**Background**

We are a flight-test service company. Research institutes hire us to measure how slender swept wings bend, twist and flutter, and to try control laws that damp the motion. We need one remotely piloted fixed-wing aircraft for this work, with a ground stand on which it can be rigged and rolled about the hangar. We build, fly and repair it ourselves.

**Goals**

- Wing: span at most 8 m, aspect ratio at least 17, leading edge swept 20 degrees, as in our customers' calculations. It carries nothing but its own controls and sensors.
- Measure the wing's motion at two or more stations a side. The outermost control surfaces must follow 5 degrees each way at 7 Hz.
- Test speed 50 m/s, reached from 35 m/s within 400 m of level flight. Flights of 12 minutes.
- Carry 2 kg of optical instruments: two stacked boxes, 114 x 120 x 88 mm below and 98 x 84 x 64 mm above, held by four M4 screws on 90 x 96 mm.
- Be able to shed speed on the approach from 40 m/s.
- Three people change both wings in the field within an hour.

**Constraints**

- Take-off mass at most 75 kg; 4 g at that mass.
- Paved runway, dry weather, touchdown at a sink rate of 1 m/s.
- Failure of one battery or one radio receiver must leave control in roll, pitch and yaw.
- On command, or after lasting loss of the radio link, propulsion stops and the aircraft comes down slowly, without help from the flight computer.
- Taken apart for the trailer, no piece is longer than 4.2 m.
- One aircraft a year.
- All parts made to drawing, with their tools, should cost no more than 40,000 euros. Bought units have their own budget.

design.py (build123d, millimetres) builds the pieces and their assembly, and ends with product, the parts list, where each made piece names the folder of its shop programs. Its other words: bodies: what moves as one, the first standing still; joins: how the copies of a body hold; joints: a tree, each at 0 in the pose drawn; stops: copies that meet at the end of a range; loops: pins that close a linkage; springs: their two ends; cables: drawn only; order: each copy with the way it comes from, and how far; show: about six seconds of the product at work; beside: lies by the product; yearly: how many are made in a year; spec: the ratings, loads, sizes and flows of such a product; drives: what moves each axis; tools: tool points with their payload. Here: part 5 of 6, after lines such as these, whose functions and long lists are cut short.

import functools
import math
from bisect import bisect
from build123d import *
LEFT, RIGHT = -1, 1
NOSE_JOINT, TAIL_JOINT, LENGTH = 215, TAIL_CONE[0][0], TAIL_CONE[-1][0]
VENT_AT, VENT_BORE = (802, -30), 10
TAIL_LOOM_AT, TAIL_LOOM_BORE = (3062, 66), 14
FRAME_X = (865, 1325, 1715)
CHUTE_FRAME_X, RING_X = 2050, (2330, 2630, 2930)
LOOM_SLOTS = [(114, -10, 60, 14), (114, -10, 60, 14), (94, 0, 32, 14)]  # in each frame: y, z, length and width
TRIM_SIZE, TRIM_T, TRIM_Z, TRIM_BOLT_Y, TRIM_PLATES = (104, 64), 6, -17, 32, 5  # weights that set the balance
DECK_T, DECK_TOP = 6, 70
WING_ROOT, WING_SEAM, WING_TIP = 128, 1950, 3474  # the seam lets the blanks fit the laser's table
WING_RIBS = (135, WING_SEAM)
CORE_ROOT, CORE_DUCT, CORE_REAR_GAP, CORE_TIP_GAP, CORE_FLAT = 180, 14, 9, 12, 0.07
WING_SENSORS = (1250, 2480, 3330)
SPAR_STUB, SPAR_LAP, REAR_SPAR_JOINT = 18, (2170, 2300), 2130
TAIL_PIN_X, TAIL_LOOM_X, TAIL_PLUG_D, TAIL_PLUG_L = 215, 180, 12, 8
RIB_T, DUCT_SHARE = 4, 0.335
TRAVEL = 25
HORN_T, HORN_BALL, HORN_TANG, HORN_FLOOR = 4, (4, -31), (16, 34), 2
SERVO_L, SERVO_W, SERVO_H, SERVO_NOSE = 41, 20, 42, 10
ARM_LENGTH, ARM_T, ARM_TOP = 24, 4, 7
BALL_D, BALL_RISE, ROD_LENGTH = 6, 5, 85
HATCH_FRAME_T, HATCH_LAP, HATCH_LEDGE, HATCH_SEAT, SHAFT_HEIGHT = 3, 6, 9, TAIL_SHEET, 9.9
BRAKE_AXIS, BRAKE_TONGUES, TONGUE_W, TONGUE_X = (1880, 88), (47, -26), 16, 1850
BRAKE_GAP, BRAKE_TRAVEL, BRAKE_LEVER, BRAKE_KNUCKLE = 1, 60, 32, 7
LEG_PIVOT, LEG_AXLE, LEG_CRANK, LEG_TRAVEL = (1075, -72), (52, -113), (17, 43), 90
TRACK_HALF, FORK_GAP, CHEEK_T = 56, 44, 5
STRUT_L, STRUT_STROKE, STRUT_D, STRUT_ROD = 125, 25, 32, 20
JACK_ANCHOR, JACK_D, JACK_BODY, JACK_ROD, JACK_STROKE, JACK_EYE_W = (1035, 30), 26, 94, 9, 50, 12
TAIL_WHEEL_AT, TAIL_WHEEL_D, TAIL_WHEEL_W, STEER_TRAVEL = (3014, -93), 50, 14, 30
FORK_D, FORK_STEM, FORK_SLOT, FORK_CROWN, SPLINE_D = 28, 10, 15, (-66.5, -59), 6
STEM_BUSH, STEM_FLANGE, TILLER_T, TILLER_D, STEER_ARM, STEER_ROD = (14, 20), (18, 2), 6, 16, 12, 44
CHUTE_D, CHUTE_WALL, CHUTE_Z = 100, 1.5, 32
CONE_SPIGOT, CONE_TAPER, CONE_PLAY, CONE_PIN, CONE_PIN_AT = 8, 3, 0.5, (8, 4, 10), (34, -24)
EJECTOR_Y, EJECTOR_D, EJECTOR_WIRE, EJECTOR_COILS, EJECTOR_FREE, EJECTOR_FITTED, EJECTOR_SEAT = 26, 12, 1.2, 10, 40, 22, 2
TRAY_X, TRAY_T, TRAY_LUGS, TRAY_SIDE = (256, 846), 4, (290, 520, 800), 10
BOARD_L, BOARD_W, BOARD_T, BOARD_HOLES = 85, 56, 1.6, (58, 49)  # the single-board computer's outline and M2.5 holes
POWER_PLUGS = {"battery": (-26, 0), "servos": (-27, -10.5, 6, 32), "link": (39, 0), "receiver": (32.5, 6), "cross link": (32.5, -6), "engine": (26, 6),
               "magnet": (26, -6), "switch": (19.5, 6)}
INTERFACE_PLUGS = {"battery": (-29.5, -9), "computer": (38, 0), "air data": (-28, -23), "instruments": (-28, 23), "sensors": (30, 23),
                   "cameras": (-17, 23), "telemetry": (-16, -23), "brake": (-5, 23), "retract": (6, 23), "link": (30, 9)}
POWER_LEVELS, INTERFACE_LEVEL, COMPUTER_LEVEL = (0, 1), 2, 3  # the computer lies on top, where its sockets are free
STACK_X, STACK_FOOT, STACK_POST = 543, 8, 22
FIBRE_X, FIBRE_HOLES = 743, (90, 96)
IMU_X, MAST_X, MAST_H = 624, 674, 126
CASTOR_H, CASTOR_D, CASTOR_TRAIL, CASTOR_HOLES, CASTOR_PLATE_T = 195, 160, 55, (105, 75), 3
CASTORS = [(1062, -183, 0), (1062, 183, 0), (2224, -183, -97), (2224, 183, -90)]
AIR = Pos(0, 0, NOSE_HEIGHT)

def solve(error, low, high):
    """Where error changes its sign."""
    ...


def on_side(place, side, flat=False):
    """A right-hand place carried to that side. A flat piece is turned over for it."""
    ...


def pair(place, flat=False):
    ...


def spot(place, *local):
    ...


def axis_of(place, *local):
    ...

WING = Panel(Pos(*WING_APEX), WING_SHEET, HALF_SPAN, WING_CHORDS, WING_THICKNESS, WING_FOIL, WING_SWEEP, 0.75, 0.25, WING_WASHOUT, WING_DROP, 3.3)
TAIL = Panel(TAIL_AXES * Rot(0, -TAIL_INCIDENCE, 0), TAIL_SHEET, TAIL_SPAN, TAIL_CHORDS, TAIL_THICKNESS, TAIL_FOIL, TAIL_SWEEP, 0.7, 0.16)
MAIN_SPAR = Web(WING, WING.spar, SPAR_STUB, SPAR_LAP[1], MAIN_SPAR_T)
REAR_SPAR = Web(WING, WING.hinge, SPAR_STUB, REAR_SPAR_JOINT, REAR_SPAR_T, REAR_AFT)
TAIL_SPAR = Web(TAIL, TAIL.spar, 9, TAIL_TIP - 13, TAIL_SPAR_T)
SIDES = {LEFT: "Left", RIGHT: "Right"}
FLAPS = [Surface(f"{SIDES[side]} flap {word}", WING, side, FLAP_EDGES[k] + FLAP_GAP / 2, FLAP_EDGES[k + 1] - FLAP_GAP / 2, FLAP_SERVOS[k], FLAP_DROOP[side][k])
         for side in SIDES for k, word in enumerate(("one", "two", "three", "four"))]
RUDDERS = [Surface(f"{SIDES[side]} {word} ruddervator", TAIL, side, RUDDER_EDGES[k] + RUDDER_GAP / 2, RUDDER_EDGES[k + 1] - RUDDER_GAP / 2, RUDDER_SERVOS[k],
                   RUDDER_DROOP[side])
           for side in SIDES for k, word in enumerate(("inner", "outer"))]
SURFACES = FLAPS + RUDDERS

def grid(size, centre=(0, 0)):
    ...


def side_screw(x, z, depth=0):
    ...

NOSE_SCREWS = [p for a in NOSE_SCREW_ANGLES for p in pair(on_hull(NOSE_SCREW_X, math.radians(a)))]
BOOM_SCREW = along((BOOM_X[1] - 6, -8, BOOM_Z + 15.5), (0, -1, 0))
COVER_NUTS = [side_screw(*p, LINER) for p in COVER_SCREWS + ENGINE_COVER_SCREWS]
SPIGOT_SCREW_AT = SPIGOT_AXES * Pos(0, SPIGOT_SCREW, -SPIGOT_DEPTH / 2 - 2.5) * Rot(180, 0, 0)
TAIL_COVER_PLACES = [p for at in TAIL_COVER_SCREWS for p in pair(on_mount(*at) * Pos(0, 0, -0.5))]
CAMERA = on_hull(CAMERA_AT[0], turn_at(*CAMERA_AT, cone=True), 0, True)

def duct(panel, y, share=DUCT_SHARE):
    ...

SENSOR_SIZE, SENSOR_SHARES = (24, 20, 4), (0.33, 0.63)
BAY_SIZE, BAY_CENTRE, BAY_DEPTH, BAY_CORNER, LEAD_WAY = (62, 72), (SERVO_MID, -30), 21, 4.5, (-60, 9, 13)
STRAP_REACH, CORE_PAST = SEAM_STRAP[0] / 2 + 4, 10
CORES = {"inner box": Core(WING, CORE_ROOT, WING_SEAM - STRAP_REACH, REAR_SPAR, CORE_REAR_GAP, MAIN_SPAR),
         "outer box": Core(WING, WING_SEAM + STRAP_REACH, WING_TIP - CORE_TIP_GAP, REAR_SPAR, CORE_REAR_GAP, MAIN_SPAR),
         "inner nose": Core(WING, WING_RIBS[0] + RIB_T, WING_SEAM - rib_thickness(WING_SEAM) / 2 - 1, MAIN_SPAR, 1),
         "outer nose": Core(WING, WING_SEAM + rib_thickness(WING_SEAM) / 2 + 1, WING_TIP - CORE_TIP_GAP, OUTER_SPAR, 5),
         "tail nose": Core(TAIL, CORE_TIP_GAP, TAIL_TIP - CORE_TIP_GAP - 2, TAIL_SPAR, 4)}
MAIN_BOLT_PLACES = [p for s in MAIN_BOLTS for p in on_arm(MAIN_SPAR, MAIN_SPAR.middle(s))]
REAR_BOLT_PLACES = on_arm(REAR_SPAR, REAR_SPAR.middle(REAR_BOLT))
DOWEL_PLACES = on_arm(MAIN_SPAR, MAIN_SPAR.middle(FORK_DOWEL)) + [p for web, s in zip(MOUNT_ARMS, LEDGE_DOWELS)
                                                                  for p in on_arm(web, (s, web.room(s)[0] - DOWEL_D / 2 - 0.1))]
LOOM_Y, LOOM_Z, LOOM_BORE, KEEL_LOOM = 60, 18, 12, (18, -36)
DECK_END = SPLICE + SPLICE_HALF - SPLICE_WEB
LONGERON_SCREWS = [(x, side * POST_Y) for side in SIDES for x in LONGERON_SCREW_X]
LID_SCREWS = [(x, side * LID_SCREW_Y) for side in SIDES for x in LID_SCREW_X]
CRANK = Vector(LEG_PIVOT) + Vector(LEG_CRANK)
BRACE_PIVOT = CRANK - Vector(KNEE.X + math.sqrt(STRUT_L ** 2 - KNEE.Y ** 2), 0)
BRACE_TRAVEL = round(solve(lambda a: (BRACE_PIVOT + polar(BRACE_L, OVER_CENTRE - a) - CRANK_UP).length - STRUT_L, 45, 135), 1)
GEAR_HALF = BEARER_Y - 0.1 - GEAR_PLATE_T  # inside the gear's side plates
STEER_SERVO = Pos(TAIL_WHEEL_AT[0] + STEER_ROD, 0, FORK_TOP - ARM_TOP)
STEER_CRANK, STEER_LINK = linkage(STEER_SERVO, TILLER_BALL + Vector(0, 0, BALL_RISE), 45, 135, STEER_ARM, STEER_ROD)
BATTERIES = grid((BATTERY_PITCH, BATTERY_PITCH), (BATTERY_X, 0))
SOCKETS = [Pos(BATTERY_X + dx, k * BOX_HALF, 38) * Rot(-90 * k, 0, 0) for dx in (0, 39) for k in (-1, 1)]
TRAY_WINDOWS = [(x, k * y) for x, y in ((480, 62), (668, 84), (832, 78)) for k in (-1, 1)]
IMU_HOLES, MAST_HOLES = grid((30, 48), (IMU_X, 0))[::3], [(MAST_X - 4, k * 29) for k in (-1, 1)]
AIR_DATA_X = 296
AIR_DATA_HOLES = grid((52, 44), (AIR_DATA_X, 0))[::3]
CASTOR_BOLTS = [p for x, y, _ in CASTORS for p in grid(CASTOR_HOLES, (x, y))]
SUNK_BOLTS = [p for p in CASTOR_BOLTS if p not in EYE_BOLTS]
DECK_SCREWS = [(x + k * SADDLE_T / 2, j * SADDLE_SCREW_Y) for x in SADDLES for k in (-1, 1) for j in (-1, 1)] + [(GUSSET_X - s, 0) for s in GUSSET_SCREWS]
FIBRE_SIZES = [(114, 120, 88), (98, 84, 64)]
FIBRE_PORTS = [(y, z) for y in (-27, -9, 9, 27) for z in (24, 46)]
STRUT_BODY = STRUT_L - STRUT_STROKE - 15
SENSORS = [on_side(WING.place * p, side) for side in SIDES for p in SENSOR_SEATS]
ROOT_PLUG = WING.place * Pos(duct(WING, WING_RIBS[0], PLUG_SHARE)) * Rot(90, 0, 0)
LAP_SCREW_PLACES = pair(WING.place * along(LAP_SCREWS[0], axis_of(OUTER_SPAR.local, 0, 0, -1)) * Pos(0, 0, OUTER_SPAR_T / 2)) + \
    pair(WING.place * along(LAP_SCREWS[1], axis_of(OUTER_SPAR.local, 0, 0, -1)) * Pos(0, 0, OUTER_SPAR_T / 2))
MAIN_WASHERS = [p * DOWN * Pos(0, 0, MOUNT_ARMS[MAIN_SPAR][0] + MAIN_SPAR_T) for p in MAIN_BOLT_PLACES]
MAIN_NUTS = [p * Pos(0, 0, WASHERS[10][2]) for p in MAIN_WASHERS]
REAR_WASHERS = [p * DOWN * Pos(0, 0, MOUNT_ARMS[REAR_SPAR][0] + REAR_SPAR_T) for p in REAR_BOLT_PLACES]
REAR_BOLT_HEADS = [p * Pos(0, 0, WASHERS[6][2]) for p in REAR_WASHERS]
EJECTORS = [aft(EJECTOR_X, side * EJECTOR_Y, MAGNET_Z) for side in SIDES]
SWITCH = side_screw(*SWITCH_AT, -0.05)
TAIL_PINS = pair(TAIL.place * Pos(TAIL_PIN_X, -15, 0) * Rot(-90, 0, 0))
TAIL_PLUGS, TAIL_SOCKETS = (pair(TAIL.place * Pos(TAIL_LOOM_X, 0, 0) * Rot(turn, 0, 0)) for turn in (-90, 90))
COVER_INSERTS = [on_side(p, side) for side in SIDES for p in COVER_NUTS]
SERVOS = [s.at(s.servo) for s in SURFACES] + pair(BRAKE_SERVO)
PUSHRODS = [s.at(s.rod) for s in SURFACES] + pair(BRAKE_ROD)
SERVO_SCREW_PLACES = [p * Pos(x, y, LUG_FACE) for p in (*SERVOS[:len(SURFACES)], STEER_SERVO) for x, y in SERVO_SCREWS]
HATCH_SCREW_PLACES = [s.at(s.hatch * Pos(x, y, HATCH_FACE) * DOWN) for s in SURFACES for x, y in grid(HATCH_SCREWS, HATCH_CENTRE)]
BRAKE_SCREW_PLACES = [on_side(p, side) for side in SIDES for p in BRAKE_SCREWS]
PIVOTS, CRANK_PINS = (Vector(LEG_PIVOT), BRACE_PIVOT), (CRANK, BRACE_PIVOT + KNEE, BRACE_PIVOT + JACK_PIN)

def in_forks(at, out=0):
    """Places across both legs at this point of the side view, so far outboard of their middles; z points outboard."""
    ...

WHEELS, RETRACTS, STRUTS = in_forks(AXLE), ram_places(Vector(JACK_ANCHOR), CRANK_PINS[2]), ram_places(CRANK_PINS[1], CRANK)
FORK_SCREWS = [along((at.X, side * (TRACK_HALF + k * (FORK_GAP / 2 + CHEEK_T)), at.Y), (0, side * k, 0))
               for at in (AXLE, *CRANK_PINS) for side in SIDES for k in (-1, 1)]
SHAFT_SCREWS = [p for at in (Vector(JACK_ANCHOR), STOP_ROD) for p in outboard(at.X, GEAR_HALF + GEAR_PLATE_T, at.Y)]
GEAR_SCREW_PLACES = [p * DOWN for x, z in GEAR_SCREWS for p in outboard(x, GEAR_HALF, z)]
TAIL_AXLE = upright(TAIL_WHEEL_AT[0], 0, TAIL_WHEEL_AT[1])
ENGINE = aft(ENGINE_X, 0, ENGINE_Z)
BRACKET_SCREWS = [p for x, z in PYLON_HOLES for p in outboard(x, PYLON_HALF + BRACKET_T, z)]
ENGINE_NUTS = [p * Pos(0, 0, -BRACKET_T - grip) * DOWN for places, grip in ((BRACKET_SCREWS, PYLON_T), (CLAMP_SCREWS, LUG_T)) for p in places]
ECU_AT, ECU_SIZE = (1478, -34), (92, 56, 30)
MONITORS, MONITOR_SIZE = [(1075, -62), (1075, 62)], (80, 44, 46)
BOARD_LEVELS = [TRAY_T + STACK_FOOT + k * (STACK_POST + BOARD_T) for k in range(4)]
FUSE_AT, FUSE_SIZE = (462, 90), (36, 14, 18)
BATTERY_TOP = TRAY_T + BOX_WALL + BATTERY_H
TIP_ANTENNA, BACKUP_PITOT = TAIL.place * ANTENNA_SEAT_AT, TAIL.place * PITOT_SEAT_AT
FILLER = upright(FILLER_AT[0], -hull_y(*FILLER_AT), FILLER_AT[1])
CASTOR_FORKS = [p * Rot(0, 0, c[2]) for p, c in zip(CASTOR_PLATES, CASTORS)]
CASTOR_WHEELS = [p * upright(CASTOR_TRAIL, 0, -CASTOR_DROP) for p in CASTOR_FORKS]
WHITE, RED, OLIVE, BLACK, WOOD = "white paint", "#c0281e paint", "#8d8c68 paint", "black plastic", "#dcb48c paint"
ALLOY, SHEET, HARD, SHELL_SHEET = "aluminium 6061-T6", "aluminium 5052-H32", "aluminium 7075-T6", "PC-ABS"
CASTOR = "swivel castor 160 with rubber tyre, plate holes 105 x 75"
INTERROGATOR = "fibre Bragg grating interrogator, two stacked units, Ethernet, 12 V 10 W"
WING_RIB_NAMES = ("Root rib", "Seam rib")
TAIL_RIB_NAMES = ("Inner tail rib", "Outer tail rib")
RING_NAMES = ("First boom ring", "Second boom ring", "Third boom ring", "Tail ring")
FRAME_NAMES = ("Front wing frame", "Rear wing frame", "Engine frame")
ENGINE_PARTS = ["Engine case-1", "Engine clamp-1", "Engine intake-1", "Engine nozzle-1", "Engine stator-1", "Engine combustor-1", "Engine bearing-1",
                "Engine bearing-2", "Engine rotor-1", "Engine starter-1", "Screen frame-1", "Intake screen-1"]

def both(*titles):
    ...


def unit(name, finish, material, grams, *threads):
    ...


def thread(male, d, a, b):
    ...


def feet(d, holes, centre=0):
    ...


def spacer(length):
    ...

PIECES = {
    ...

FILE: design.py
    "Backup pitot": unit("pitot probe on a stalk", "aluminium", ALLOY, 8),
    "Air data computer": unit("air data computer for a five-hole probe, 12 V 1 W", BLACK, ALLOY, 190, *feet(3, AIR_DATA_HOLES, AIR_DATA_X)),
    "Inertial unit": unit("inertial navigation unit with satellite receiver, 5 V 1 W", "aluminium", ALLOY, 90, *feet(3, IMU_HOLES, IMU_X)),
    "Wing sensor": unit("inertial sensor module, CAN bus, 5 V", "green", "FR4", 5),
    "Satellite antenna": unit("satellite patch antenna 48 mm", "#8a2a26 plastic", "ABS", 50),
    "Lower interrogator": unit(INTERROGATOR, "#414b58 paint", ALLOY, 1300, *feet(4, grid(FIBRE_HOLES))),
    "Upper interrogator": unit(INTERROGATOR, "#414b58 paint", ALLOY, 700),
    "Flight computer": unit("single-board computer 85 x 56 with USB and Ethernet, 5 V 7 W", "green", "FR4", 48),
    "Receiver": unit("radio control receiver 2.4 GHz, serial output, 4 to 8.4 V", BLACK, "ABS", 22),
    "Telemetry radio": unit("telemetry modem with antenna, 5 V 1 W", BLACK, "ABS", 45),
    "Telemetry unit": unit("engineering data unit, CAN bus, 12 V 4 W", BLACK, ALLOY, 380),
    "Servo monitor": unit("servo monitoring unit, 7 channels, CAN bus, 5 V", "#3f6b45 plastic", "ABS", 110),
    "Camera": unit("video camera 54 x 24 x 18, 12 V 1.5 W", BLACK, "ABS", 38),
    "Long whip": unit("whip antenna 433 MHz", "#d0452c plastic", "stainless steel 304", 20),
    "Short whip": unit("whip antenna 868 MHz", BLACK, "stainless steel 304", 18),
    "Tip antenna": unit("receiver rod antenna", "#d0452c plastic", "PA6", 2),
    "Blade antenna": unit("telemetry blade antenna 868 MHz", BLACK, "ABS", 20),
    "Root plug": unit("locking wing connector, 25 poles of 7.5 A", BLACK, "PBT-GF30", 28),
    "Tail plug": unit("round plug 12 mm, 6 poles of 7.5 A with a coaxial and an air contact", BLACK, "PBT-GF30", 3),
    "Tail socket": unit("round socket 12 mm, 6 poles of 7.5 A with a coaxial and an air contact", BLACK, "PBT-GF30", 3),
    "Spring contacts": unit("spring-pin connector 8 mm, 2 poles", BLACK, "PBT-GF30", 1),
    "Contact pads": unit("contact pad connector 8 mm, 2 poles", BLACK, "PBT-GF30", 0.6),
    "Engine fuse": unit("in-line blade fuse 30 A with holder", BLACK, "PA6", 12),
    "Servo battery": unit("lithium battery pack 7.4 V 9 Ah 60 A with protection and thermistor", "#c9ccd4 plastic", "ABS", 310),
    "System battery": unit("lithium battery pack 11.1 V 4.5 Ah 30 A with protection and thermistor", "#c9ccd4 plastic", "ABS", 290),
    "Battery socket": unit("XT60 battery connector pair, 60 A", "#e0a030 plastic", "PA6", 8),
    "Safety switch": unit("key safety switch 19 mm, 3 poles, 12 V 10 A, with panel nut", RED, "PA6", 40),
    "Battery strap": {**unit("hook-and-loop strap 16 mm", "black fabric", "fabric", 6), "flexible": True},
    "Tank strap": {**unit("webbing strap 16 mm", "black fabric", "fabric", 15), "flexible": True},
    "Stack foot": spacer(STACK_FOOT),
    "Stack post": spacer(STACK_POST),
    "Engine controller": unit("turbine controller 11.1 V with throttle pulse input and run contact, latching stop, no automatic restart", BLACK, ALLOY, 140),
    "Air trap": unit("fuel air trap 120 ml with foot", "#e0c070 plastic", "PA6", 70),
    "Fuel pump": unit("fuel gear pump 12 V 30 W with foot", "aluminium", ALLOY, 150),
    "Fuel valve": unit("fuel shut-off solenoid valve 12 V with foot, shut without power", "#2f6fb0 paint", ALLOY, 45),
    "Fuel filter": unit("fuel filter with foot", "brass", ALLOY, 18),
    "Fuel filler": unit("fuel filler valve", BLACK, ALLOY, 8),
    "Tank fitting": unit("push-in tank grommet with hose nipple, for an 8 mm hole", "black rubber", "rubber NBR", 3),
    "Release magnet": unit("permanent holding magnet with release coil 7 V 6 W, 160 N", "zinc steel", "mild steel S235", 115),
    "Heat shield": unit("self-adhesive glass-fibre heat shield mat with aluminium face, 0.8 thick, 800 x 140", "aluminium", "fabric", 100),
    "Main parachute": unit("packed main parachute for 70 kg", "#e06a20 fabric", "fabric", 2800),
    "Drogue": unit("packed drogue parachute", "#e8d24a fabric", "fabric", 300),
    "Castor plate": unit(CASTOR, "zinc steel", "steel DC01", 420),
    "Castor fork": unit(CASTOR, "zinc steel", "steel DC01", 520),
    "Castor hub": unit(CASTOR, "zinc steel", "steel DC01", 330),
    "Castor tyre": unit(CASTOR, "black rubber", "rubber NR", 480),
    "Eye bolt": unit("eye bolt M8 x 35", "zinc steel", "steel C45", 56, thread(True, 8, (0, 0, 0), (0, 0, -35))),
    "Front felt": unit("self-adhesive felt tape 30 x 4, 450 long", "white felt", "felt", 14),
    "Rear felt": unit("self-adhesive felt tape 30 x 4, 500 long", "white felt", "felt", 16),
    "Trestle felt": unit("self-adhesive felt pad 180 x 60 x 4", "white felt", "felt", 11),
}


def world(point):
    return [round(v, 4) for v in spot(AIR, *point)]


def way(place, *local):
    return [round(v, 6) for v in axis_of(place, *(local or (0, 0, 1)))]


def named(title, first, last=None):
    return [f"{title}-{k}" for k in range(first, (last or first) + 1)]


def nth(title, index, count):
    """The copies that belong to the index-th of several like sets, counted from 0."""
    return named(title, index * count + 1, (index + 1) * count)


def put(what, side=None, travel=0):
    return {"put": [what] if isinstance(what, str) else what, **({"from": list(side), "travel": travel} if side else {})}


def each(titles, places, travel):
    return [put(title, way(places[int(title.rpartition("-")[2]) - 1]), travel) for title in titles]


def group(name, group_steps, side, travel):
    return [{"group": name, "steps": group_steps}, put("@" + name, side, travel)]


def glue(one, *others):
    return [[one, other, "glue"] for other in others]


UP, BELOW, AHEAD, BEHIND = (0, 0, 1), (0, 0, -1), (-1, 0, 0), (1, 0, 0)
bodies, joins, joints, loops, drives, stops = {"airframe": []}, [], [], [], [], []


def joint(name, kind, on, parts, place, axis=(0, 0, 1), **more):
    bodies[name] = parts
    joints.append({"name": name, "type": kind, "on": on, "moves": name, "at": world(place.position), "axis": way(place, *axis), **more})


def servo_link(name, servo, link, places, length, reach, **rating):
    """The servo's arm and the ball-jointed rod that drive this joint; link is the rod and its two studs."""
    rod, arm_stud, horn_stud = link
    joint(f"{name} servo", "hinge", "airframe", [servo[1], arm_stud], places[0], range=sorted(reach))
    joint(f"{name} rod", "ball", f"{name} servo", [rod], places[1])
    bodies[name].append(horn_stud)
    loops.append({"between": [f"{name} rod", name], "type": "ball", "at": world(spot(places[1], length, 0, 0)), "axis": way(places[1])})
    drives.append({"joint": name, "by": servo, **rating})
    return put(link, way(places[1]), 14)


def pushrod(index):
    return [f"Pushrod-{index + 1}", *nth("Ball stud", index, 2)], (SERVOS[index], PUSHRODS[index]), ROD_LENGTH


def fit_surface(s, spar, skin):
    """Joints and joins of a control surface; gives the steps for its hatch frame and for the rest."""
    i, name = SURFACES.index(s), s.name.lower()
    body, horn, frame, servo = f"{s.name}-1", f"Horn-{i + 1}", f"Hatch frame-{i + 1}", [f"Servo-{i + 1}", f"Servo arm-{i + 1}"]
    hatch = f"{SIDES[s.side]} hatch-{[t for t in SURFACES if t.side == s.side].index(s) + 1}"
    first, own = sum(len(t.hinges) for t in SURFACES[:i]) + 1, s.at(s.local)
    forks, eyes = (named(title, first, first + len(s.hinges) - 1) for title in ("Hinge fork", "Hinge eye"))
    joint(name, "hinge", "airframe", [body, horn, *eyes], s.at(s.pivots[len(s.pivots) // 2]), (0, 1, 0), range=[-TRAVEL - s.droop, TRAVEL - s.droop])
    link = servo_link(name, servo, *pushrod(i), (-60, 60), rated=2.5, peak=6.2, speed=385)
    joins.extend(glue(body, horn, *eyes) + [[spar(y), fork, "glue"] for y, fork in zip(s.hinges, forks)] + glue(skin, frame))
    drive = group(f"{name} drive", [put(hatch), put(servo, way(s.at(s.hatch), 0, s.side, 0), 70), *each(nth("Servo screw", i, 4), SERVO_SCREW_PLACES, 14)],
                  way(s.at(s.hatch), 0, 0, -1), 60)
    drive[0]["steps"][1] = {"put": servo, "path": [way(s.at(s.hatch), 0, 0, 45)]}
    flap = group(name, [put(body), put(horn, way(own, 0, 0, -1), 40), *[put([f, e], way(own, -1, 0, 0), 25) for f, e in zip(forks, eyes)]],
                 way(s.at(s.knuckles[0]), -1, 0, 0), 60)
    return put(frame, way(s.at(s.hatch)), 60), drive + each(nth("Hatch screw", i, 4), HATCH_SCREW_PLACES, 14) + flap + [link]


def wing_steps(side):
    k, word = 1 + (side == RIGHT), SIDES[side]
    one = lambda title: f"{title}-{k}"
    skin = {(part, face): f"{word} {part} {face} skin-1" for part in ("inner", "outer") for face in ("upper", "lower")}
    inner, outer = ([skin[part, face] for face in ("lower", "upper")] for part in ("inner", "outer"))
    tip, edge, sensors = f"{word} wing tip-1", f"{word} root trailing edge-1", nth("Wing sensor", k - 1, 6)
    cores, straps = [f"{word} {kind} core-1" for kind in CORES if CORES[kind].panel is WING], [nth("Seam strap", 2 * k - 2 + n, 5) for n in (0, 1)]
    for part in (*[one(title) for title in ("Main spar", "Rear spar", "Root nose rib", "Root rib")], *cores[::2]):
        joins.extend(glue(part, *inner))
    for part in (*[one(title) for title in ("Outer spar", "Outer rear spar", "Seam nose rib")], *cores[1::2]):
        joins.extend(glue(part, *outer))
    joins.extend(glue(one("Seam nose rib"), inner[0]))
    joins.extend([join for n in (0, 1) for strap in straps[n] for join in glue(strap, inner[n], outer[n], one("Seam rib"))])
    joins.extend(glue(tip, *outer) + glue(*inner) + glue(*outer) + glue(edge, one("Rear spar")))
    joins.extend(glue(one("Spar splice"), one("Rear spar"), one("Outer rear spar")) + glue(one("Main spar"), one("Outer spar")))
    joins.extend(glue(one("Root rib"), one("Root plug")) + glue(inner[0], *sensors[:2]) + glue(outer[0], *sensors[2:]))
    fitted = [fit_surface(s, lambda y: one("Rear spar" if y < REAR_SPAR_JOINT else "Outer rear spar"), (inner if s.y1 < WING_SEAM else outer)[0])
              for s in FLAPS if s.side == side]
    spars = [put(one("Main spar")), put(one("Outer spar"), AHEAD, 40), *each([f"Lap screw-{k}", f"Lap screw-{k + 2}"], LAP_SCREW_PLACES, 22)]
    return [put(inner[0]), *group(f"{word} spar", spars, UP, 80), put(outer[0], BELOW, 60), put(straps[0], UP, 60),
            *[put(one(title), UP, 80) for title in ("Rear spar", "Outer rear spar", "Spar splice", "Root nose rib", "Seam nose rib", *WING_RIB_NAMES)],
            put(one("Root plug"), (0, -side, 0), 40), *[frame for frame, _ in fitted], put(sensors, UP, 60), put(cores, UP, 80), put(straps[1], UP, 40),
            put(inner[1], UP, 80), put(outer[1], UP, 80),
            put(tip, way(on_side(MAIN_SPAR.place, side), 1, 0, 0), 40), *[step for _, rest in fitted[::-1] for step in rest], put(edge, BEHIND, 40)]


def tail_steps(side):
    k, word, panel = 1 + (side == RIGHT), SIDES[side], on_side(TAIL.place, side)
    skins, root, tip = [f"{word} tail {face} skin-1" for face in ("lower", "upper")], f"{word} tail root-1", f"{word} tail tip-1"
    frame = [root, *[f"{title}-{k}" for title in ("Tail spar", "Tail rear spar", *TAIL_RIB_NAMES)], f"{word} tail nose core-1"]
    for part in frame + [tip]:
        joins.extend(glue(part, *skins))
    joins.extend(glue(*skins) + glue(root, f"Tail plug-{k}"))
    fitted = [fit_surface(s, lambda y: f"Tail rear spar-{k}", skins[0]) for s in RUDDERS if s.side == side]
    probes = [put("Tip antenna-1", way(TIP_ANTENNA), 25), put("Backup pitot-1", way(BACKUP_PITOT), 20)] if side == RIGHT else []
    return [put(skins[0]), *[put(part, way(panel), 60) for part in frame], put(f"Tail plug-{k}", way(panel, 0, -side, 0), 20),
            *[hatch_frame for hatch_frame, _ in fitted], put(skins[1], way(panel), 60),
            put(tip, way(on_side(TAIL_SPAR.place, side), 1, 0, 0), 40), *[step for _, rest in fitted[::-1] for step in rest], *probes]


def airbrake_steps(side):
    k, word, name = 1 + (side == RIGHT), SIDES[side], f"{SIDES[side].lower()} airbrake"
    panel, yoke, block, screws = f"{word} airbrake-1", f"{word} airbrake yoke-1", f"{word} hinge block-1", nth("Airbrake screw", k - 1, 4)
    joint(name, "hinge", "airframe", [panel, yoke, f"Lever bush-{k}", *screws], on_side(Pos(*BRAKE_AXIS, BRAKE_TONGUES[0]), side), (0, 0, side),
          range=[0, BRAKE_TRAVEL])
    servo = [f"Servo-{len(SURFACES) + k}", f"Airbrake crank-{k}"]
    link = servo_link(name, servo, *pushrod(len(SURFACES) + k - 1), (5 * side, -150 * side), rated=3.6, peak=9.5, speed=270)
    joins.extend(glue(block, "Splice ring-1", f"{word} aft shell-1", f"Hinge pin-{k}") + glue(yoke, f"Lever bush-{k}"))
    hinge = [put(yoke), put(f"Lever bush-{k}", UP, 16), put(block, AHEAD, 60), put(f"Hinge pin-{k}", UP, 110), put(panel, (0, side, 0), 60),
             *each(screws, BRAKE_SCREW_PLACES, 14)]
    return group(name, hinge, (0, side, 0), 120) + [link]


def leg_steps(side):
    """A leg, its brace, the shock strut between them, and the brace's actuator."""
    k, word, out = 1 + (side == RIGHT), SIDES[side].lower(), (0, side, 0)
    leg, brace, wheel = f"{word} leg", f"{word} brace", [f"Wheel hub-{k}", f"Main tyre-{k}"]
    legs, braces, hubs = nth("Leg cheek", k - 1, 2), nth("Brace cheek", k - 1, 2), [f"Leg hub-{k}", f"Leg hub-{k + 2}"]
    retract, strut = ([f"{title} {part}-{k}" for part in ("body", "rod")] for title in ("Retract", "Strut"))
    pins = [f"Crank pin-{k + 2 * n}" for n in range(3)]
    inner, outer = ([f"Fork screw-{4 * n + 2 * k - 1 + j}" for n in range(4)] for j in (0, 1))
    joint(brace, "hinge", "airframe", [*braces, hubs[1], *pins[1:], *inner[2:], *outer[2:]], in_forks(BRACE_PIVOT)[k - 1], (0, 0, side),
          range=[0, BRACE_TRAVEL])
    joint(leg, "hinge", "airframe", [*legs, hubs[0], pins[0], f"Wheel brake-{k}", *inner[:2], *outer[:2]], in_forks(PIVOTS[0])[k - 1], (0, 0, -side),
          range=[-0.5, LEG_TRAVEL + 0.5])
    joint(f"{word} wheel", "hinge", leg, wheel, WHEELS[k - 1])
    joint(f"{word} strut", "hinge", brace, strut[:1], STRUTS[k - 1], (0, 1, 0), range=[-115, 10])
    joint(f"{word} shock", "slide", f"{word} strut", strut[1:], STRUTS[k - 1] * Pos(STRUT_BODY - 3, 0, 0), (1, 0, 0), range=[-STRUT_STROKE, 0], holds_by=strut)
    joint(f"{word} retract", "hinge", "airframe", retract[:1], RETRACTS[k - 1], (0, 1, 0), range=[-8, 8])
    joint(f"{word} stroke", "slide", f"{word} retract", retract[1:], RETRACTS[k - 1] * Pos(JACK_BODY - 3, 0, 0), (1, 0, 0), range=[0.2 - JACK_STROKE, 0.2])
    for end, body, at in ((f"{word} shock", leg, CRANK), (f"{word} stroke", brace, CRANK_PINS[2])):
        loops.append({"between": [end, body], "at": world((at.X, side * TRACK_HALF, at.Y)), "axis": [0, 1, 0]})
    stops.append({"joint": brace, "at": 0, "between": [braces[0], "Stop rod-1"]})
    drives.append({"joint": brace, "by": retract, "rated": 5.5, "peak": 8.5, "speed": 9, "brake": True})
    joins.extend([[hub, cheek, "press"] for hub, both_cheeks in zip(hubs, (legs, braces)) for cheek in both_cheeks])
    return [put([legs[0], braces[0]]), put(hubs, out, 30), put(pins, out, 30), *each(inner[1:], FORK_SCREWS, 18), put(strut, out, 60), put(retract, out, 60),
            put([f"Wheel brake-{k}", *wheel], out, 60), *each(inner[:1], FORK_SCREWS, 18), put([legs[1], braces[1]], out, 30), *each(outer, FORK_SCREWS, 18)]


def shell_steps(side):
    k, word, inward = 1 + (side == RIGHT), SIDES[side], (0, -side, 0)
    shell, rims, inserts = f"{word} forward shell-1", [f"{word} {part} rim-1" for part in ("front", "middle", "rear")], nth("Cover insert", k - 1, 5)
    joins.extend(glue(shell, *rims, f"{word} root fillet-1", "Nose collar-1", "Deck-1", "Splice ring-1", *[f"{t}-1" for t in FRAME_NAMES]))
    joins.extend(glue("Keel-1", shell, f"{word} aft shell-1") + glue(f"Longeron-{k}", f"{word} aft shell-1", "Deck-1", "Splice ring-1"))
    rear = [f"{word} aft shell-1", f"{word} fairing block-1"]
    joins.extend(glue(*rear, "Splice ring-1", "Parachute bulkhead-1", "Tail fairing-1", "Tail mount-1", *[f"{t}-1" for t in RING_NAMES]))
    joins.extend([[insert, rims[n], "press"] for insert, n in zip(inserts, (0, 1, 1, 2, 2))])  # the inserts are melted in
    fittings = [put("Air vent-1", way(on_side(side_screw(*VENT_AT), LEFT)), 20), put("Fuel filler-1", way(FILLER), 30)] if side == LEFT else [
        put("Safety switch-1", way(SWITCH), 45)]
    half = [put(shell), *[put(rim_part, inward, 160) for rim_part in rims], *[put(insert, way(on_side(p, side)), 12) for insert, p in zip(inserts, COVER_NUTS)],
            put(f"{word} root fillet-1", (0, side, 0), 60), *fittings]
    return group(f"{word} shell", half, (0, side, 0), 200) + group(f"{word} aft shell", [put(rear[0]), put(rear[1], UP, 30)], (0, side, 0), 160)


def cradle_steps():
    castors = []
    for k in range(len(CASTORS)):
        parts = [f"Castor {part}-{k + 1}" for part in ("plate", "fork", "hub", "tyre")]
        joint(f"castor {k + 1}", "hinge", "airframe", parts[1:2], CASTOR_FORKS[k] * Pos(0, 0, -15))
        joint(f"castor wheel {k + 1}", "hinge", f"castor {k + 1}", parts[2:], CASTOR_WHEELS[k])
        castors.append(put(parts, BELOW, 40))
    joins.extend(glue("Front saddle-1", "Front saddle-2", "Front felt-1") + glue("Rear saddle face-1", "Rear saddle back-1", "Rear felt-1", "Gusset-1"))
    joins.extend([[f"{shell}-1", felt, "rests"] for felt, part in (("Front felt-1", "forward shell"), ("Rear felt-1", "aft shell")) for shell in both(part)])
    return [put("Cradle deck-1"), *[put(part, UP, 40) for part in ("Front saddle-1", "Front saddle-2", "Rear saddle face-1", "Rear saddle back-1")],
            put(named("Leaf screw", 1, 4), AHEAD, 35), put("Gusset-1", UP, 130), put(named("Saddle screw", 1, len(DECK_SCREWS)), BELOW, 60),
            put(["Front felt-1", "Rear felt-1"], UP, 160), put(named("Trough end", 1, 2), BELOW, 30), put(named("Trough screw", 5, 8), UP, 60),
            put("Trough floor-1", BELOW, 30), put(named("Trough screw", 1, 4), BELOW, 60),
            *castors, put(named("Castor bolt", 1, len(SUNK_BOLTS)) + named("Eye bolt", 1, 2), UP, 45),
            put(named("Castor nut", 1, len(CASTOR_BOLTS)), BELOW, CASTOR_H)]


def trestle_steps():
    joins.extend(glue("Trestle top-1", "Trestle leaf-1", "Trestle cross leaf-1", "Trestle felt-1") + glue("Trestle leaf-1", "Trestle cross leaf-1"))
    return [put("Trestle leaf-1"), put("Trestle cross leaf-1", UP, 260), put("Trestle top-1", UP, 20), put("Trestle felt-1", UP, 20)]


def gear_steps():
    """The main gear is built on the bench in its two side plates, and goes in and out through the well as one."""
    across_it = [*named("Pivot shaft", 1, 2), "Anchor shaft-1"]
    frame = [*leg_steps(LEFT), put(across_it, (0, 1, 0), 100), *group("right leg", leg_steps(RIGHT), (0, 1, 0), 100),
             *[put(f"Anchor sleeve-{k + 1}", (0, side, 0), 40) for k, side in enumerate(SIDES)], put("Left gear plate-1", (0, -1, 0), 40),
             put("Stop rod-1", (0, 1, 0), 190), put("Right gear plate-1", (0, 1, 0), 40), *each(named("Shaft screw", 1, 4), SHAFT_SCREWS, 22)]
    return [{"group": "main gear", "steps": frame}, {"put": ["@main gear"], "path": [[20, 0, 0], [0, 0, -65], [148, 0, 0], [0, 0, -160]]},
            *each(named("Gear screw", 1, 2), GEAR_SCREW_PLACES, 22),
            *[{"put": [f"Gear screw-{k + 3}"], "path": [[0, -side * GEAR_HALF, 0], [135, 0, 0], [0, 0, -260]]} for k, side in enumerate(SIDES)]]


def tank_steps():
    return [put("Tank lid-1"), put(named("Fuel screw", 1, 8), BELOW, 20),
            *group("tank", [put("Fuel tank-1"), put(named("Tank fitting", 1, 3), UP, 15)], BELOW, 40), {"put": named("Tank strap", 1, 2), "in_place": "threaded"},
            put(["Air trap-1", "Fuel pump-1", "Fuel valve-1", "Fuel filter-1", "Engine controller-1"], UP, 40), put(named("Fuel nut", 1, 8), UP, 40)]


def pylon_steps():
    return [put("Pylon-1"), *[put(f"Engine bracket-{k + 1}", (0, 2 * (k % 2) - 1, 0), 30) for k in range(4)],
            *each(named("Bracket screw", 1, 8), BRACKET_SCREWS, 20), *each(named("Engine nut", 1, 8), ENGINE_NUTS, 12)]


def frame_steps():
    """Everything that the shells are bonded round."""
    shelves = [step for k in (1, 2) for step in group(f"shelf {k}", [put(f"Servo shelf-{k}"), put([f"Servo-{len(SURFACES) + k}", f"Airbrake crank-{k}"], UP, 50),
                                                                     put(nth("Shelf screw", k - 1, 4), UP, 14)], BEHIND, 40)]
    bearers = [step for k, side in enumerate(SIDES) for step in group(f"bearer {k + 1}", [put(f"Gear bearer-{k + 1}"), put(f"Gear stud-{k + 1}", (0, side, 0), 20)],
                                                                      BEHIND, 20)]
    mount = [put("Wing mount-1"), *each(named("Wing dowel", 1, len(DOWEL_PLACES)), DOWEL_PLACES, 32), put("Riser eye-1", UP, 25)]
    return [put("Front wing frame-1"), *bearers, put("Rear wing frame-1", BEHIND, 60),
            *group("deck", [put("Deck-1"), put(named("Deck nut", 1, 4), BELOW, 12)], UP, 40), put("Engine frame-1", BELOW, 20),
            *group("wing mount", mount, UP, 20), put(named("Mount bolt", 1, 4), UP, 70), put("Splice ring-1", BEHIND, 70), *shelves,
            put("Parachute bulkhead-1", BEHIND, 20), put("Parachute tube-1", BEHIND, 20),
            *[put(f"{title}-1", BEHIND, TAIL_JOINT + 20 - x) for title, x in zip(RING_NAMES[:-1], RING_X)],
            *group("tail ring", [put("Tail ring-1"), put("Release block-1", AHEAD, 20), put(["Release magnet-1", "Spring contacts-1"], BEHIND, 30)], BEHIND, 40),
            *[put(f"Longeron-{k + 1}", (0, side, 0), 100) for k, side in enumerate(SIDES)], put(named("Longeron screw", 1, len(LONGERON_SCREWS)), UP, 25),
            *group("keel", [put("Keel-1"), put("Riser thimble-1", (0, 1, 0), 12), put("Keel tie-1", UP, 20), put(named("Tie screw", 5, 7), UP, 16)], BELOW, 220),
            put(named("Tie screw", 1, 4), BELOW, 16), *airbrake_steps(LEFT), *airbrake_steps(RIGHT)]

def tail_wheel_steps():
    name, servo = "tail wheel steering", ["Steering servo-1", "Steering arm-1"]
    joint(name, "hinge", "airframe", ["Tail fork-1", "Tail axle-1", "Tail wheel bearings-1", "Tiller-1", "Tiller pin-1"],
          Pos(TAIL_WHEEL_AT[0], 0, FORK_CROWN[1] + STEM_BUSH[1] / 2), range=[-STEER_TRAVEL, STEER_TRAVEL])
    joint("tail wheel", "hinge", name, ["Tail wheel-1"], TAIL_AXLE)
    link = servo_link(name, servo, ["Steering rod-1", *named("Steering stud", 1, 2)], (STEER_SERVO, STEER_LINK), STEER_ROD, (-40, 40),
                      rated=1.2, peak=3, speed=400)
    joins.extend(glue("Stem bush-1", "Tail wheel fairing-1") + [["Tail axle-1", "Tail fork-1", "press"], ["Tiller pin-1", "Tiller-1", "press"]])
    return [put("Tail wheel fairing-1"), put("Stem bush-1", BELOW, 70), put("Tail fork-1", BELOW, 80), put("Tiller-1", UP, 12), put("Tiller pin-1", AHEAD, 20),
            put(servo, UP, 30), put(nth("Servo screw", len(SURFACES), 4), UP, 24), link, put(["Tail wheel-1", "Tail wheel bearings-1"], BELOW, 50),
            put("Tail axle-1", (0, 1, 0), 55)]


def tray_steps():
    stack = [put(named("Stack foot", 1, 4), UP, 12)]
    for k, board in enumerate(("Power board-1", "Power board-2", "Interface board-1", "Flight computer-1")):
        stack += [put(board, UP, 20), put(nth("Stack post", k, 4) if k < 3 else named("Stack screw", 1, 4), UP, 12)]
    return [put("Equipment tray-1"), *stack, put(["Air data computer-1", "Inertial unit-1", "Battery box-1", "Antenna mast-1"], UP, 140),
            put(named("Foot screw", 1, 4), UP, 160),
            put(["Lower interrogator-1", "Upper interrogator-1"], UP, 40), put(named("Unit screw", 1, 4) + named("Interrogator screw", 1, 4), BELOW, 16),
            put(named("Servo battery", 1, 2) + named("System battery", 1, 2), UP, 70), {"put": named("Battery strap", 1, 2), "in_place": "threaded"},
            *each(named("Battery socket", 1, 4), SOCKETS, 20),
            put(["Satellite antenna-1", "Engine fuse-1", *named("Receiver", 1, 2)], UP, 30),
            put(named("Telemetry radio", 1, 2), BELOW, 20)]


def fuselage_steps():
    return [*frame_steps(), *shell_steps(RIGHT), put("Nose collar-1", (0, -1, 0), 200), *shell_steps(LEFT), *gear_steps(),
            *group("tank lid", tank_steps(), UP, 240), put(named("Lid screw", 1, len(LID_SCREWS)), UP, 60),
            *group("pylon", pylon_steps(), UP, 80), put(named("Pylon bolt", 1, 4), UP, 35),
            *group("tail wheel", tail_wheel_steps(), BELOW, 70), put(named("Fairing screw", 1, 4), BELOW, 35),
            put("Tail mount-1", UP, 100), put("Tail fairing-1", UP, 80), put("Tail joiner-1", UP, 80), *each(named("Tail pin", 1, 2), TAIL_PINS, 25),
            *each(named("Tail socket", 1, 2), TAIL_PLUGS, 20), put(["Front tail cover-1", "Rear tail cover-1"], UP, 20),
            *each(named("Tail cover screw", 1, len(TAIL_COVER_PLACES)), TAIL_COVER_PLACES, 14), put("Heat shield-1", UP, 40),
            put("Blade antenna-1", BELOW, 20),
            *[put(plate, AHEAD, 30) for plate in named("Trim plate", 1, TRIM_PLATES)], put(named("Trim bolt", 1, 2), AHEAD, 55),
            {"put": named("Trim nut", 1, 2), "path": [[60, 0, 0], [0, 0, 200]]},
            put("Boom-1", AHEAD, 60), *each(["Boom screw-1"], [BOOM_SCREW], 100), put("Nose cone-1", AHEAD, 700),
            *each(named("Nose screw", 1, 6), NOSE_SCREWS, 14), put("Air data probe-1", AHEAD, 30),
            *group("tray", tray_steps(), UP, 240), put(named("Tray screw", 1, 6), UP, 40), put(ENGINE_PARTS, UP, 100), put(named("Clamp screw", 1, 4), UP, 20),
            put(named("Engine nut", 9, 12), BELOW, 12), *each(named("Cover screw", 1, len(COVER_INSERTS)), COVER_INSERTS, 12),
            put("Main parachute-1", BEHIND, 1200), put("Drogue-1", BEHIND, 200)]


joint("engine rotor", "hinge", "airframe", ["Engine rotor-1"], ENGINE * Pos(0, 0, 54))
joint("tail cone", "slide", "airframe", ["Tail cone-1", "Strike plate-1", "Contact pads-1", *named("Camera", 1, 2)],
      Pos(TAIL_JOINT - CONE_SPIGOT / 2, 0, CHUTE_Z), BEHIND, range=[0, EJECTOR_FREE - EJECTOR_FITTED - 2], comes_out=True,
      holds_by=["Strike plate-1", "Release magnet-1"])
springs = [{"copy": f"Ejector spring-{k + 1}", "from": ["airframe", world(place.position)], "to": ["tail cone", world(spot(place, 0, 0, EJECTOR_FITTED))]}
           for k, place in enumerate(EJECTORS)]
# The rotor's rating is the torque that the turbine gives the compressor at 300 N of thrust
drives += [{"joint": "engine rotor", "by": ["Engine stator-1", "Engine rotor-1"], "rated": 6, "peak": 7, "speed": 600000}]
joins += [*glue("Left forward shell-1", "Right forward shell-1", "Air vent-1", "Fuel filler-1", "Blade antenna-1"),
          *glue("Left aft shell-1", "Right aft shell-1"), *glue("Heat shield-1", "Left aft shell-1", "Right aft shell-1"),
          *glue("Deck-1", *[f"{t}-1" for t in FRAME_NAMES], *named("Gear bearer", 1, 2), "Splice ring-1", *named("Deck nut", 1, 4)),
          *glue("Tank lid-1", *named("Fuel screw", 1, 8)), *glue("Keel-1", "Splice ring-1", "Parachute bulkhead-1", "Riser thimble-1"),
          *[[dowel, "Wing mount-1", "press"] for dowel in named("Wing dowel", 1, len(DOWEL_PLACES))],
          *[[f"Gear stud-{k}", f"Gear bearer-{k}", "press"] for k in (1, 2)],
          *glue("Wing cover-1", "Tank cover-1"),
          *[j for t in FRAME_NAMES[:2] for j in glue(f"{t}-1", *named("Gear bearer", 1, 2))],
          *[j for shelf in named("Servo shelf", 1, 2) for j in glue(shelf, "Splice ring-1", "Parachute bulkhead-1")],
          *glue("Parachute tube-1", "Parachute bulkhead-1", *[f"{t}-1" for t in RING_NAMES]),
          *glue("Tail ring-1", "Release block-1", "Spring contacts-1"), *glue("Release magnet-1", "Tail ring-1", "Release block-1"),
          *glue("Tail cone-1", "Strike plate-1", "Contact pads-1", *named("Camera", 1, 2)),
          *glue("Tail mount-1", "Tail fairing-1", "Tail joiner-1", *named("Tail pin", 1, 2), *named("Tail socket", 1, 2)),
          *glue("Right tail tip-1", "Tip antenna-1", "Backup pitot-1"),
          ["Boom-1", "Nose collar-1", "clamp"], *glue("Boom-1", "Air data probe-1"),
          # These units sit on self-adhesive hook-and-loop pads and pull off
          *glue("Deck-1", "Telemetry unit-1", *named("Servo monitor", 1, 2)), *glue("Tank lid-1", "Engine controller-1"),
          *glue("Antenna mast-1", "Satellite antenna-1"),
          *glue("Equipment tray-1", "Engine fuse-1", *named("Receiver", 1, 2), *named("Telemetry radio", 1, 2)),
          # The switch and the whips' sockets are held by their own panel nuts, and the whips unscrew
          *glue("Right forward shell-1", "Safety switch-1"), *glue("Deck-1", "Long whip-1", "Short whip-1"),
          *glue("Battery box-1", *named("Battery socket", 1, 4)), *[[fitting, "Fuel tank-1", "press"] for fitting in named("Tank fitting", 1, 3)],
          *[join for strap in named("Tank strap", 1, 2) for join in ([strap, "Fuel tank-1", "tie"], [strap, "Tank lid-1", "linked"])],
          *[[strap, "Battery box-1", "tie"] for strap in named("Battery strap", 1, 2)]]

order = [*group("cradle", cradle_steps(), UP, 20), *group("fuselage", fuselage_steps(), UP, 320), *group("trestle", trestle_steps(), UP, 20),
         *[step for side, word in SIDES.items() for step in (
             {"group": f"{word.lower()} wing", "steps": wing_steps(side)},
             {"put": [f"@{word.lower()} wing"], "path": [way(on_side(MAIN_SPAR.place, side), 16, 0, 0), [0, 0, 300]]})],
         *each(named("Main spar bolt", 1, 4), MAIN_BOLT_PLACES, 50), *each(named("Main spar washer", 1, 4), MAIN_WASHERS, 20),
         *each(named("Main spar nut", 1, 4), MAIN_NUTS, 20), *each(named("Rear spar washer", 1, 2), REAR_WASHERS, 10),
         *each(named("Rear spar bolt", 1, 2), REAR_BOLT_HEADS, 34), *each(named("Rear spar nut", 1, 2), REAR_BOLT_PLACES, 16),
         put(["Telemetry unit-1", *named("Servo monitor", 1, 2), "Long whip-1", "Short whip-1"], UP, 100),
         *[step for side in SIDES for step in group(f"{SIDES[side].lower()} tail", tail_steps(side), way(on_side(TAIL.place, side), 0, side, 0), 150)],
         *each(named("Spigot screw", 1, 2), pair(SPIGOT_SCREW_AT), 26),
         put(named("Ejector spring", 1, 2), BEHIND, 30),
         *group("tail cone", [put("Tail cone-1"), put(["Strike plate-1", "Contact pads-1"], AHEAD, 40), *each(named("Camera", 1, 2), pair(CAMERA), 30)],
                BEHIND, 45),
         put(["Front cover-1", "Engine cover-1"], UP, 20),
         *group("rear cover", [put("Tank cover-1"), put("Wing cover-1", UP, 30)], UP, 20)]


# ================================================================ cables and hoses
def cable(d, finish, *points, start=None, end=None):
    """A cable through these points; a point on a moving body is given as (body, point)."""
    on = [p[0] if isinstance(p, tuple) and isinstance(p[0], str) else "airframe" for p in points]
    at = [Vector(p if body == "airframe" else p[1]) for body, p in zip(on, points)]
    legs = [b - a for a, b in zip(at, at[1:])]
    ways = [Vector(start or legs[0]), *[a + b for a, b in zip(legs, legs[1:])], Vector(end or legs[-1])]
    return {"d": d, "finish": finish, "through": [[body, world(p), [round(v, 4) for v in w.normalized()]] for body, p, w in zip(on, at, ways)]}


def cores(colours, d, *points, **ends):
    """A lead d across, as its loose cores side by side."""
    lead, count = cable(d, None, *points, **ends)["through"], len(colours)
    core = math.floor(10 * d / (1 + 1 / math.sin(math.pi / count))) / 10
    out, aside = [{"d": core, "finish": colour, "through": []} for colour in colours], Vector(-0.5, 0.3, 0.8)
    for body, at, heading in lead:
        forward = Vector(heading)
        aside = (aside - forward * aside.dot(forward)).normalized()
        for k, strand in enumerate(out):
            shift = aside.rotate(Axis((0, 0, 0), forward), 360 * k / count) * (d - core) / 2
            strand["through"].append([body, [round(v, 3) for v in Vector(at) + shift], heading])
    return out


def sided(side, *points, dy=0, dz=0):
    return [Vector(x, side * (y + dy), z + dz) for x, y, z in points]


def on_board(level, x, y, height=1.3):
    return Vector(STACK_X + x, y, BOARD_LEVELS[level] + BOARD_T + height)


def off_socket(name, side):
    """Up out of a socket at the Interface board's edge, and over to that side."""
    x, y = INTERFACE_PLUGS[name]
    return [on_board(INTERFACE_LEVEL, x, side * abs(y), 6.5), on_board(INTERFACE_LEVEL, x, side * (abs(y) + 11), 16)]


def off_power(level, name, side):
    """Up out of a small socket in the middle of a Power board, and out over its edge on that side."""
    x, y = POWER_PLUGS[name]
    return [on_board(level, x, y, 6.5), on_board(level, x, y + side * 8, 16), on_board(level, x - 2 * (x < 30) + 5, side * (EDGE_Y + 6), 16)]


def off_outlet(level, number, side):
    """Out of one of a Power board's four servo sockets on that side."""
    x = POWER_PLUGS["servos"][number]
    return [on_board(level, x, side * EDGE_Y, 3), on_board(level, x + 8, side * (EDGE_Y + 20 - 3 * number), 5)]


def from_panel(panel, side, x, y, z):
    return sided(side, spot(panel.place, x, y, z))[0]


def in_panel(panel, side, y, share, dx=0):
    return from_panel(panel, side, *(duct(panel, y, share) + Vector(dx, 0, 0)))


def through_ribs(panel, side, ribs, y0, y1, share, dx=0):
    return [in_panel(panel, side, y + k * 10, share, dx) for y in ribs if y0 < y < y1 for k in (-1, 1)]


def into_servo(s):
    return [spot(s.at(s.hatch), x, s.side * y, SHAFT_HEIGHT) for x, y in ((8, -75), (8, HORN_T / 2 - ARM_TOP - SERVO_H))]


PLUS, MINUS, LEAD, LOOM = "red plastic", "black plastic", "#30262a plastic", "#1c1c1e fabric"
FIBRE, HOSE, AIR_LINE = "#e39a1c plastic", "#d9a441 plastic", "#dfe3e6 plastic"
PAIR, TRIPLE, CORD = (PLUS, MINUS), (PLUS, MINUS, AIR_LINE), "#2b57a8 fabric"
RISER, RISER_D = "white fabric", 5  # aramid cord of 15 kN
RISER_SLEEVE, RISER_SLEEVE_D = "#c8b27e fabric", 6  # braided glass fibre, round the cord where it lies behind the jet
EDGE_X, EDGE_Y = BOARD_L / 2, BOARD_W / 2
SERVO_LEAD = 3.8  # three cores of 1 mm2
AFT_OUTLETS = [(0, 2), (1, 2), (1, 3)]  # board and socket of a side's ruddervators and airbrake
DUCT_CLIPS = [CORE_ROOT - 6, CORE_ROOT + 12, CORE_ROOT + 40, *[WING_SEAM + k * (STRAP_REACH + 5) for k in (-1, 1)],
              *[y for y in range(CORE_ROOT + 120, WING_TIP, 150) if abs(y - WING_SEAM) > STRAP_REACH + 20]]
SIDE_RUN = [(690, 72, 40), (790, 80, 26), (840, 110, 15), (FRAME_X[0], LOOM_SLOTS[0][0], 8), (1090, 116, 0), (FRAME_X[1], LOOM_SLOTS[1][0], 0), (1520, 104, 0),
            (FRAME_X[2], LOOM_SLOTS[2][0], 0), (1785, 72, -4), (DECK_END + 3, 52, -6)]


def battery_cables():
    out = []
    for k, ((x, y), socket) in enumerate(zip(BATTERIES, SOCKETS)):
        side, (sx, sy, sz) = math.copysign(1, y), spot(socket, 0, 0, 4)
        x += 14 if k < 2 else -14
        rise = (128, 150, 140, 152)[k]
        for finish, dx in ((PLUS, -2.5), (MINUS, 2.5)):
            bow = (-26, -10, -4, 20)[k] + 2 * dx
            out.append(cable(4, finish, (x + dx, y - side * 8, BATTERY_TOP), (x + bow, y - side * 4, rise - 22), ((x + sx) / 2 + bow, side * 38, rise + dx),
                             (sx + dx + bow / 4, side * 54, 105), (sx + dx, sy, sz + 12), start=UP, end=BELOW))
            low = (sx + dx, sy, sz - 12)
            if k >= 2:
                plug = on_board(POWER_LEVELS[k - 2], -EDGE_X, 1.4 * dx, 4)
                out.append(cable(4, finish, low, (sx + 16, sy + side * (3 + dx), 12 - dx), (sx + 28, side * (34 + dx), (plug.Z + 14) / 2),
                                 (sx + 34, side * 14 + dx, plug.Z), plug, start=BELOW, end=BEHIND))
    pole, inboard = lambda dx, dz: spot(SWITCH, dx, dz, -34), axis_of(SWITCH, 0, 0, -1)
    left, right = (spot(socket, 0, 0, 4) - Vector(0, 0, 12) for socket in SOCKETS[:2])
    windows, inlet = [Vector(*at, 0) for at in TRAY_WINDOWS[:2]], lambda y: on_board(INTERFACE_LEVEL, -EDGE_X, y, 2.5)
    for level in POWER_LEVELS:
        out += cores(PAIR, 2.5, *off_power(level, "switch", RIGHT), (520, 62 + 3 * level, 24), windows[1] + Vector(3 * level - 2, 5, 0),
                     (462, 66, -26), pole(5 - 10 * level, -4), start=UP, end=-inboard)
    return out + [cable(3, PLUS, left, (425, -68, 12), (465, -70, 12), windows[0] + Vector(-4, -4, 0), (462, -46, -26), (444, 40, -34), pole(-4, 4),
                        start=BELOW, end=-inboard),
                  cable(3, PLUS, pole(4, 4), (460, 58, -26), windows[1] + Vector(-3, -4, 0), (484, 40, 44), (482, 0, 64), inlet(-6.5), start=inboard,
                        end=BEHIND),
                  cable(3, MINUS, left + Vector(4, 0, 0), (428, -62, 18), (470, -56, 26), (484, -26, 56), inlet(-11.5), start=BELOW, end=BEHIND),
                  cable(6, LEAD, right, (412, 66, 9), (426, 86, 12), (FUSE_AT[0] - FUSE_SIZE[0] / 2, FUSE_AT[1], 13), start=BELOW, end=BEHIND),
                  cable(6, LEAD, (FUSE_AT[0] + FUSE_SIZE[0] / 2, FUSE_AT[1], 13), (560, 66, 18), (690, 68, 64), (810, 70, 84), (900, 46, 128),
                        (975, 16, 142), (1120, 20, 138), (1200, 28, 138), (1340, 32, 104), (1405, -8, 100),
                        (ECU_AT[0] - ECU_SIZE[0] / 2, -16, 86), start=BEHIND, end=BEHIND)]


def wing_cables(side):
    plug = on_side(ROOT_PLUG, side)
    (px, _, pz), (mx, my), top = plug.position, MONITORS[1], DECK_TOP + MONITOR_SIZE[2]
    front, flank = mx - MONITOR_SIZE[0] / 2, my + MONITOR_SIZE[1] / 2
    join = lambda level: Vector(STACK_X + EDGE_X + 12, side * 54, BOARD_LEVELS[level] + 12)
    out = [cable(8, LOOM, join(k), *sided(side, (640, 54, 56), (690, 76, 72), (810, 84, 84), (900, 76, 112), dz=16 * k),
                 *sided(side, (965, 64, 146), (1010, 60, 124), (front, 60, top - 14), dy=9 * k), start=BEHIND, end=BEHIND) for k in POWER_LEVELS]
    out += [c for k in POWER_LEVELS for n in (0, 1)
            for c in cores(TRIPLE, SERVO_LEAD, *off_outlet(k, n, side), join(k) - Vector(0, side * (4 * n - 2), 0), start=(0, side, 0), end=BEHIND)]
    out += [cable(1.2, AIR_LINE, off_outlet(k, n, side)[-1], join(k), end=BEHIND) for k, n in AFT_OUTLETS]
    out.append(cable(9, LOOM, *sided(side, (px, flank, pz - 6), (px, WING_RIBS[0] - 9, pz)), start=(0, side, 0), end=(0, side, 0)))
    socket = lambda dx: Vector(px + dx, side * (WING_RIBS[0] + 9), pz)

    def in_duct(y0, y1, dx, dz):
        """Along the duct behind the main spar, and through the seam rib's slot."""
        ys = [y for y in DUCT_CLIPS if y0 < y < y1 - 40] + [y1 - 24, y1]
        run = [from_panel(WING, side, MAIN_SPAR.face_x(y, 1) + dx, y, duct(WING, y, 0.29).Z + dz) for y in ys]
        return sorted(run + [p + Vector(0, 0, dz) for p in through_ribs(WING, side, [WING_SEAM], y0, y1, DUCT_SHARE, dx - 12)], key=lambda p: abs(p.Y))

    for k, s in enumerate(t for t in FLAPS if t.side == side):
        way_in = [spot(s.at(s.hatch), x, side * LEAD_WAY[0], 8) for x in (-26, -4)]
        turn = solve(lambda x: spot(s.hatch, x, LEAD_WAY[0], 0).X - MAIN_SPAR.face_x(spot(s.hatch, x, LEAD_WAY[0], 0).Y, 1) - CORE_DUCT, -200, 0)
        corner = spot(s.at(s.hatch), turn, side * LEAD_WAY[0], 8)
        out += cores(TRIPLE, SERVO_LEAD, socket(12 - 6 * k), socket(-12 - 6 * k) + Vector(0, side * 14, 0),
                     *in_duct(0, abs(corner.Y) - 22, 11 - 4 * (k // 2), 2.2 - 4.4 * (k % 2)), corner, *way_in[turn > -36:], into_servo(s)[-1], start=(0, side, 0))
    seats = [spot(p, 0, 0, SENSOR_SIZE[2] + 2) for p in SENSORS[6 * (side == RIGHT):][:6]]
    last, y0 = [socket(-15), socket(-40) + Vector(0, side * 12, 0)], 0
    for y, fore, rear in zip(WING_SENSORS, seats[::2], seats[1::2]):
        out += [cable(4, LOOM, *last, *in_duct(y0, y - 20, 2.6, -3), fore - Vector(6, side * 4, 0)), cable(4, LOOM, fore + Vector(6, 0, 0), rear)]
        last, y0 = [fore + Vector(-6, side * 6, 0), *in_duct(y + 60, y + 58, 2.6, 0)], y + 80
    for k in range(4):
        level, (y, z) = k % 2, FIBRE_PORTS[(4 if side == LEFT else 0) + k]
        length, _, height = FIBRE_SIZES[level]
        port = Vector(FIBRE_X + length / 2 + 14, y, TRAY_T + level * FIBRE_SIZES[0][2] + height - 70 + z + 6 * level)
        arch = [(880, 0.9 * y, 110 + 16 * level + 4 * k), (965, 0.5 * y - 8, 146 + 5 * k), (1100, side * (4 + 6 * k), 158 + 4 * k),
                (1205 + 8 * k, side * (24 + 3 * k), 156 + 3 * k)]
        down = sided(side, (1226 + 7 * k, 58 + 3 * k, 146), (1196 + 2 * k, 86 + 3.5 * k, 140), (1152 + 4 * k, 106 + 2 * k, 112))
        spar = [from_panel(WING, side, REAR_SPAR.face_x(y, -1) - dx, y, duct(WING, y, 0.72).Z + 3.2 * k - 4.8)
                for y, dx in ((CORE_ROOT - 12, 7), (CORE_ROOT + 8, 4.5), (CORE_ROOT + 30, 4.5), (260 + 40 * k, 1.6))]
        out.append(cable(3, FIBRE, port, *arch, *down, *through_ribs(WING, side, WING_RIBS[:1], 0, 200, 0.585, 4 * k - 6), *spar, start=BEHIND))
    return out


def aft_run(side, level, number, dz):
    return [*off_outlet(level, number, side), *sided(side, (610, 46 + 2 * number, BOARD_LEVELS[level] / 2 + 16), (650, 56, 36), *SIDE_RUN, dz=dz)]


def tail_run(side, dx, dz):
    """From the splice ring along the parachute tube to a tail panel's socket."""
    return [*sided(side, (1930, 64, 8), (CHUTE_FRAME_X, LOOM_Y + 6, LOOM_Z), *[(x, LOOM_Y, LOOM_Z) for x in RING_X], (3030, 58, 40), dz=dz),
            *sided(side, (TAIL_LOOM_AT[0] - 6 + dx, 52, 63), (TAIL_LOOM_AT[0] - 1 + dx, 57, 81)),
            from_panel(TAIL, side, TAIL_LOOM_X + dx, -TAIL_PLUG_L, 0)]


def tail_start(side, dx, dz=0):
    return [from_panel(TAIL, side, TAIL_LOOM_X + dx, y, dz) for y in (TAIL_PLUG_L, 24)]
